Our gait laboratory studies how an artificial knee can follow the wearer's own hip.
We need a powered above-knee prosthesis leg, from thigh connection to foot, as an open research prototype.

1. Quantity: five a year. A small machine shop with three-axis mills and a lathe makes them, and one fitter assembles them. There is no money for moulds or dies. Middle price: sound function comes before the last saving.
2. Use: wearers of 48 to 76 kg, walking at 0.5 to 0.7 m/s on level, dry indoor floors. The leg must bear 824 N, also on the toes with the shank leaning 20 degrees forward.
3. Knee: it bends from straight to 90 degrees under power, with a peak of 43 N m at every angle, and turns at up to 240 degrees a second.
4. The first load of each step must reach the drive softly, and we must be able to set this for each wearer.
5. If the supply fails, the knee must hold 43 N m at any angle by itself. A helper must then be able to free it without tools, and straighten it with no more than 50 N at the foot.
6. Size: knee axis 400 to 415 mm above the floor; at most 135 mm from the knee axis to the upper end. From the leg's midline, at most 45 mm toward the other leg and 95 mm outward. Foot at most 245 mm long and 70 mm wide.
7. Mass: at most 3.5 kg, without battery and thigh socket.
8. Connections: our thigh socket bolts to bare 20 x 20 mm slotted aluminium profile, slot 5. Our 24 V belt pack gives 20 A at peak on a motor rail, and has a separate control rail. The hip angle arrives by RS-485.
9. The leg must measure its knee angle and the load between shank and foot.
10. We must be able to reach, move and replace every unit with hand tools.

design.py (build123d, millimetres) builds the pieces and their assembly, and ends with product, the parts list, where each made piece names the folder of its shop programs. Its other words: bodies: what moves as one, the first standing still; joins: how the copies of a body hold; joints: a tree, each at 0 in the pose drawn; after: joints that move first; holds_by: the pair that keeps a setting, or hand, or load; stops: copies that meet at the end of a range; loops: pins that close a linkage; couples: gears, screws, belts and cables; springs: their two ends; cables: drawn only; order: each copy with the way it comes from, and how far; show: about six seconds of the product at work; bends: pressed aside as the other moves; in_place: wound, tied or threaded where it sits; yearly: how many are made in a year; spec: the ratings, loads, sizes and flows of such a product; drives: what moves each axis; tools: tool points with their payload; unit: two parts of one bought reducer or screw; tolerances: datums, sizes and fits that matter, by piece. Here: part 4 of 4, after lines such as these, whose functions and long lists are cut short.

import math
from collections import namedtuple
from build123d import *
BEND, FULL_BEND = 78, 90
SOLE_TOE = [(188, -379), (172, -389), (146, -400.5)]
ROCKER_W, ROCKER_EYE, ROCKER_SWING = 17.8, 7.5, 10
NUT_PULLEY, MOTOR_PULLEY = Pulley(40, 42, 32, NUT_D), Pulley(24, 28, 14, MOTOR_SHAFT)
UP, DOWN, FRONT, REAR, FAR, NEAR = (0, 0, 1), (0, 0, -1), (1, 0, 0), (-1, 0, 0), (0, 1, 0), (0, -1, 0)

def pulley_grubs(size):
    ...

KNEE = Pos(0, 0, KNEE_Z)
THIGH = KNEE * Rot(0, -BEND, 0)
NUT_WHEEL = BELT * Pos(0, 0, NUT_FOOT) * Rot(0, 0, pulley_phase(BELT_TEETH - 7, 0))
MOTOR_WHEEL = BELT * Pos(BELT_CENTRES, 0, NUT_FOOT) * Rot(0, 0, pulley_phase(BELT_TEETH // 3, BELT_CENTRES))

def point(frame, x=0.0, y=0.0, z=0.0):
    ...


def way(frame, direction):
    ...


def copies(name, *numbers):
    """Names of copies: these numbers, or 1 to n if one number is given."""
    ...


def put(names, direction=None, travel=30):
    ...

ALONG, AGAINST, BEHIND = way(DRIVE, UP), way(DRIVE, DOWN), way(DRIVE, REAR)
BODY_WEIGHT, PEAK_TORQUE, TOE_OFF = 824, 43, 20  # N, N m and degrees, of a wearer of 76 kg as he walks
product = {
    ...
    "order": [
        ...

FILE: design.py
        *[{"group": f"{name} arm", "steps": [put(f"{name.title()} arm-1"), put(copies("Vane dowel", n, n + 1), NEAR)]} for name, n in (("shank", 1), ("thigh", 3))],
        put("@shank arm", NEAR, 45), put(copies("Arm screw", 2), NEAR), put("Sensor vane-1", NEAR), put("Sensor board-1", NEAR), put(copies("Sensor screw", 2), NEAR),
        put("@thigh arm", NEAR, 65), put(copies("Arm screw", 3, 4), NEAR),
        {"group": "magnet vane", "steps": [put("Sensor vane-2"), put("Magnet-1", NEAR)]}, put("@magnet vane", NEAR), put(copies("Vane screw", 2), NEAR),
        {"group": "rocker", "steps": [put("Rocker-1"), put("Rocker bush-1", NEAR), put("Rocker bush-2", FAR), put("Spring pin-1", NEAR, 40)]},
        put("@rocker", REAR), put("Rocker pin-1", NEAR),
        put("Spring-1", NEAR), put("Spring-2", FAR), put("Spring post-1", NEAR), put("Spring post-2", FAR),  # hooked in with the block down; its nuts then draw it up, and its screw locks it
        {"group": "plate 1", "steps": [put("Side plate-1"), put("Pivot bush-1", NEAR), put(copies("Board spacer", 2), FAR), put("Control board-1", FAR), put(copies("Board screw", 2), FAR)]},
        {"group": "driver", "steps": [put("Driver board-1"), {"put": ["Cable tie-1"], "in_place": "tied"}]},
        {"group": "plate 2", "steps": [put("Side plate-2"), put("Pivot bush-2", NEAR), put("Gap pad-1", NEAR), put(copies("Board spacer", 3, 4), NEAR),
                                       put("@driver", NEAR), put(copies("Board screw", 3, 4), NEAR)]},
        {"group": "motor", "steps": [put("Motor can-1, Motor head-1, Motor brake-1, Motor rotor-1, Release lever-1"), put("Motor plate-1", ALONG), put(copies("Motor screw", 4), ALONG)]},
        {"group": "support", "steps": [put("Nut support-1"), put("Guide bush-1", ALONG)]},
        {"group": "spindle", "steps": [put("Ball screw-1, Ball nut-1"), put("Nut sleeve-1", AGAINST, 90), put("Nut bearing outer ring-1, Nut bearing inner ring-1", AGAINST, 75),
                                       put("@support", AGAINST, 75)]},
        # The belt is looped round both pulleys, and the three slide on together; the motor plate is then drawn back and locked
        {"group": "belt", "steps": [put("Belt-1"), put("Nut pulley-1", ALONG), put("Motor pulley-1", ALONG)]},
        {"group": "top", "steps": [put("Top block-1"), put("Guide bush-2", AGAINST)]},
        {"group": "drive", "steps": [put("@plate 2"), put("@spindle", NEAR), put("Upper motor mount-1, Lower motor mount-1", NEAR), put(copies("Plate screw", *range(7, 13)), FAR),
                                     put("@plate 1", NEAR), put(copies("Plate screw", 6), NEAR), put("@motor", ALONG, 135), put("@belt", ALONG, 70), put(copies("Tension screw", 2), ALONG),
                                     *[put(f"Pulley set screw-{n}", way(wheel * p, UP), 10) for first, wheel, size in ((1, NUT_WHEEL, NUT_PULLEY), (3, MOTOR_WHEEL, MOTOR_PULLEY))
                                       for n, p in enumerate(pulley_grubs(size), first)],
                                     put("Shim-1", ALONG, 50), put("Thrust ring-1", ALONG, 50), put("Nut bearing outer ring-2, Nut bearing inner ring-2", ALONG, 50),
                                     put("@top", ALONG, 50), put(copies("Top screw", 4), ALONG),
                                     put("Belt cover-1", BEHIND, 60), put(copies("Cover screw", 2), NEAR), put(copies("Cover screw", 3, 4), FAR),
                                     put("End block-1", NEAR), put("Crank bush-1", NEAR), put("Crank bush-2", FAR), put("End cap-1", FAR), put(copies("Clamp screw", 5), FAR)]},
        # Every socket opens at a board's edge, toward the open front or foot of the drive. The knee's leads are plugged in while it hangs swung back on its lower pivot
        put("@drive", BEHIND, 60), put("Crank pin-1", FAR, 40), put(copies("Pivot spacer", 2), DOWN, 20), put("Pivot pin-1", NEAR, 60), put(copies("Pivot clip", 2), DOWN, 20),
        put(copies("Harness clip", 2), FAR), put(copies("Harness screw", 2), FAR),
        put("Clip nut-1", way(THIGH, UP), 45), put("Cable clip-1", FAR), put("Clip screw-1", FAR), put("Tether plug-1", FAR),
    ],
    "show": [
        {"move": {"knee": bend - BEND, "rocker": give}, "seconds": seconds}
        for bend, give, seconds in ((FULL_BEND, 0, 0.6), (0, 0, 1.4), (15, ROCKER_SWING, 0.7), (3, 0, 0.7), (65, 0, 0.9), (0, 0, 0.9), (BEND, 0, 1))
    ],
    "spec": {
        "grams": 2730,
        "volts": 24,
        "loads": [{"on": "Knee fork-1", "newtons": BODY_WEIGHT, "way": list(DOWN)}, {"joint": "knee", "newton_metres": PEAK_TORQUE},
                  {"on": "Sole-1", "newtons": BODY_WEIGHT, "way": way(Rot(0, -TOE_OFF, 0), UP), "at": point(KNEE, SOLE_TOE[-1][0], 0, SOLE_TOE[-1][1])}],
    },
}
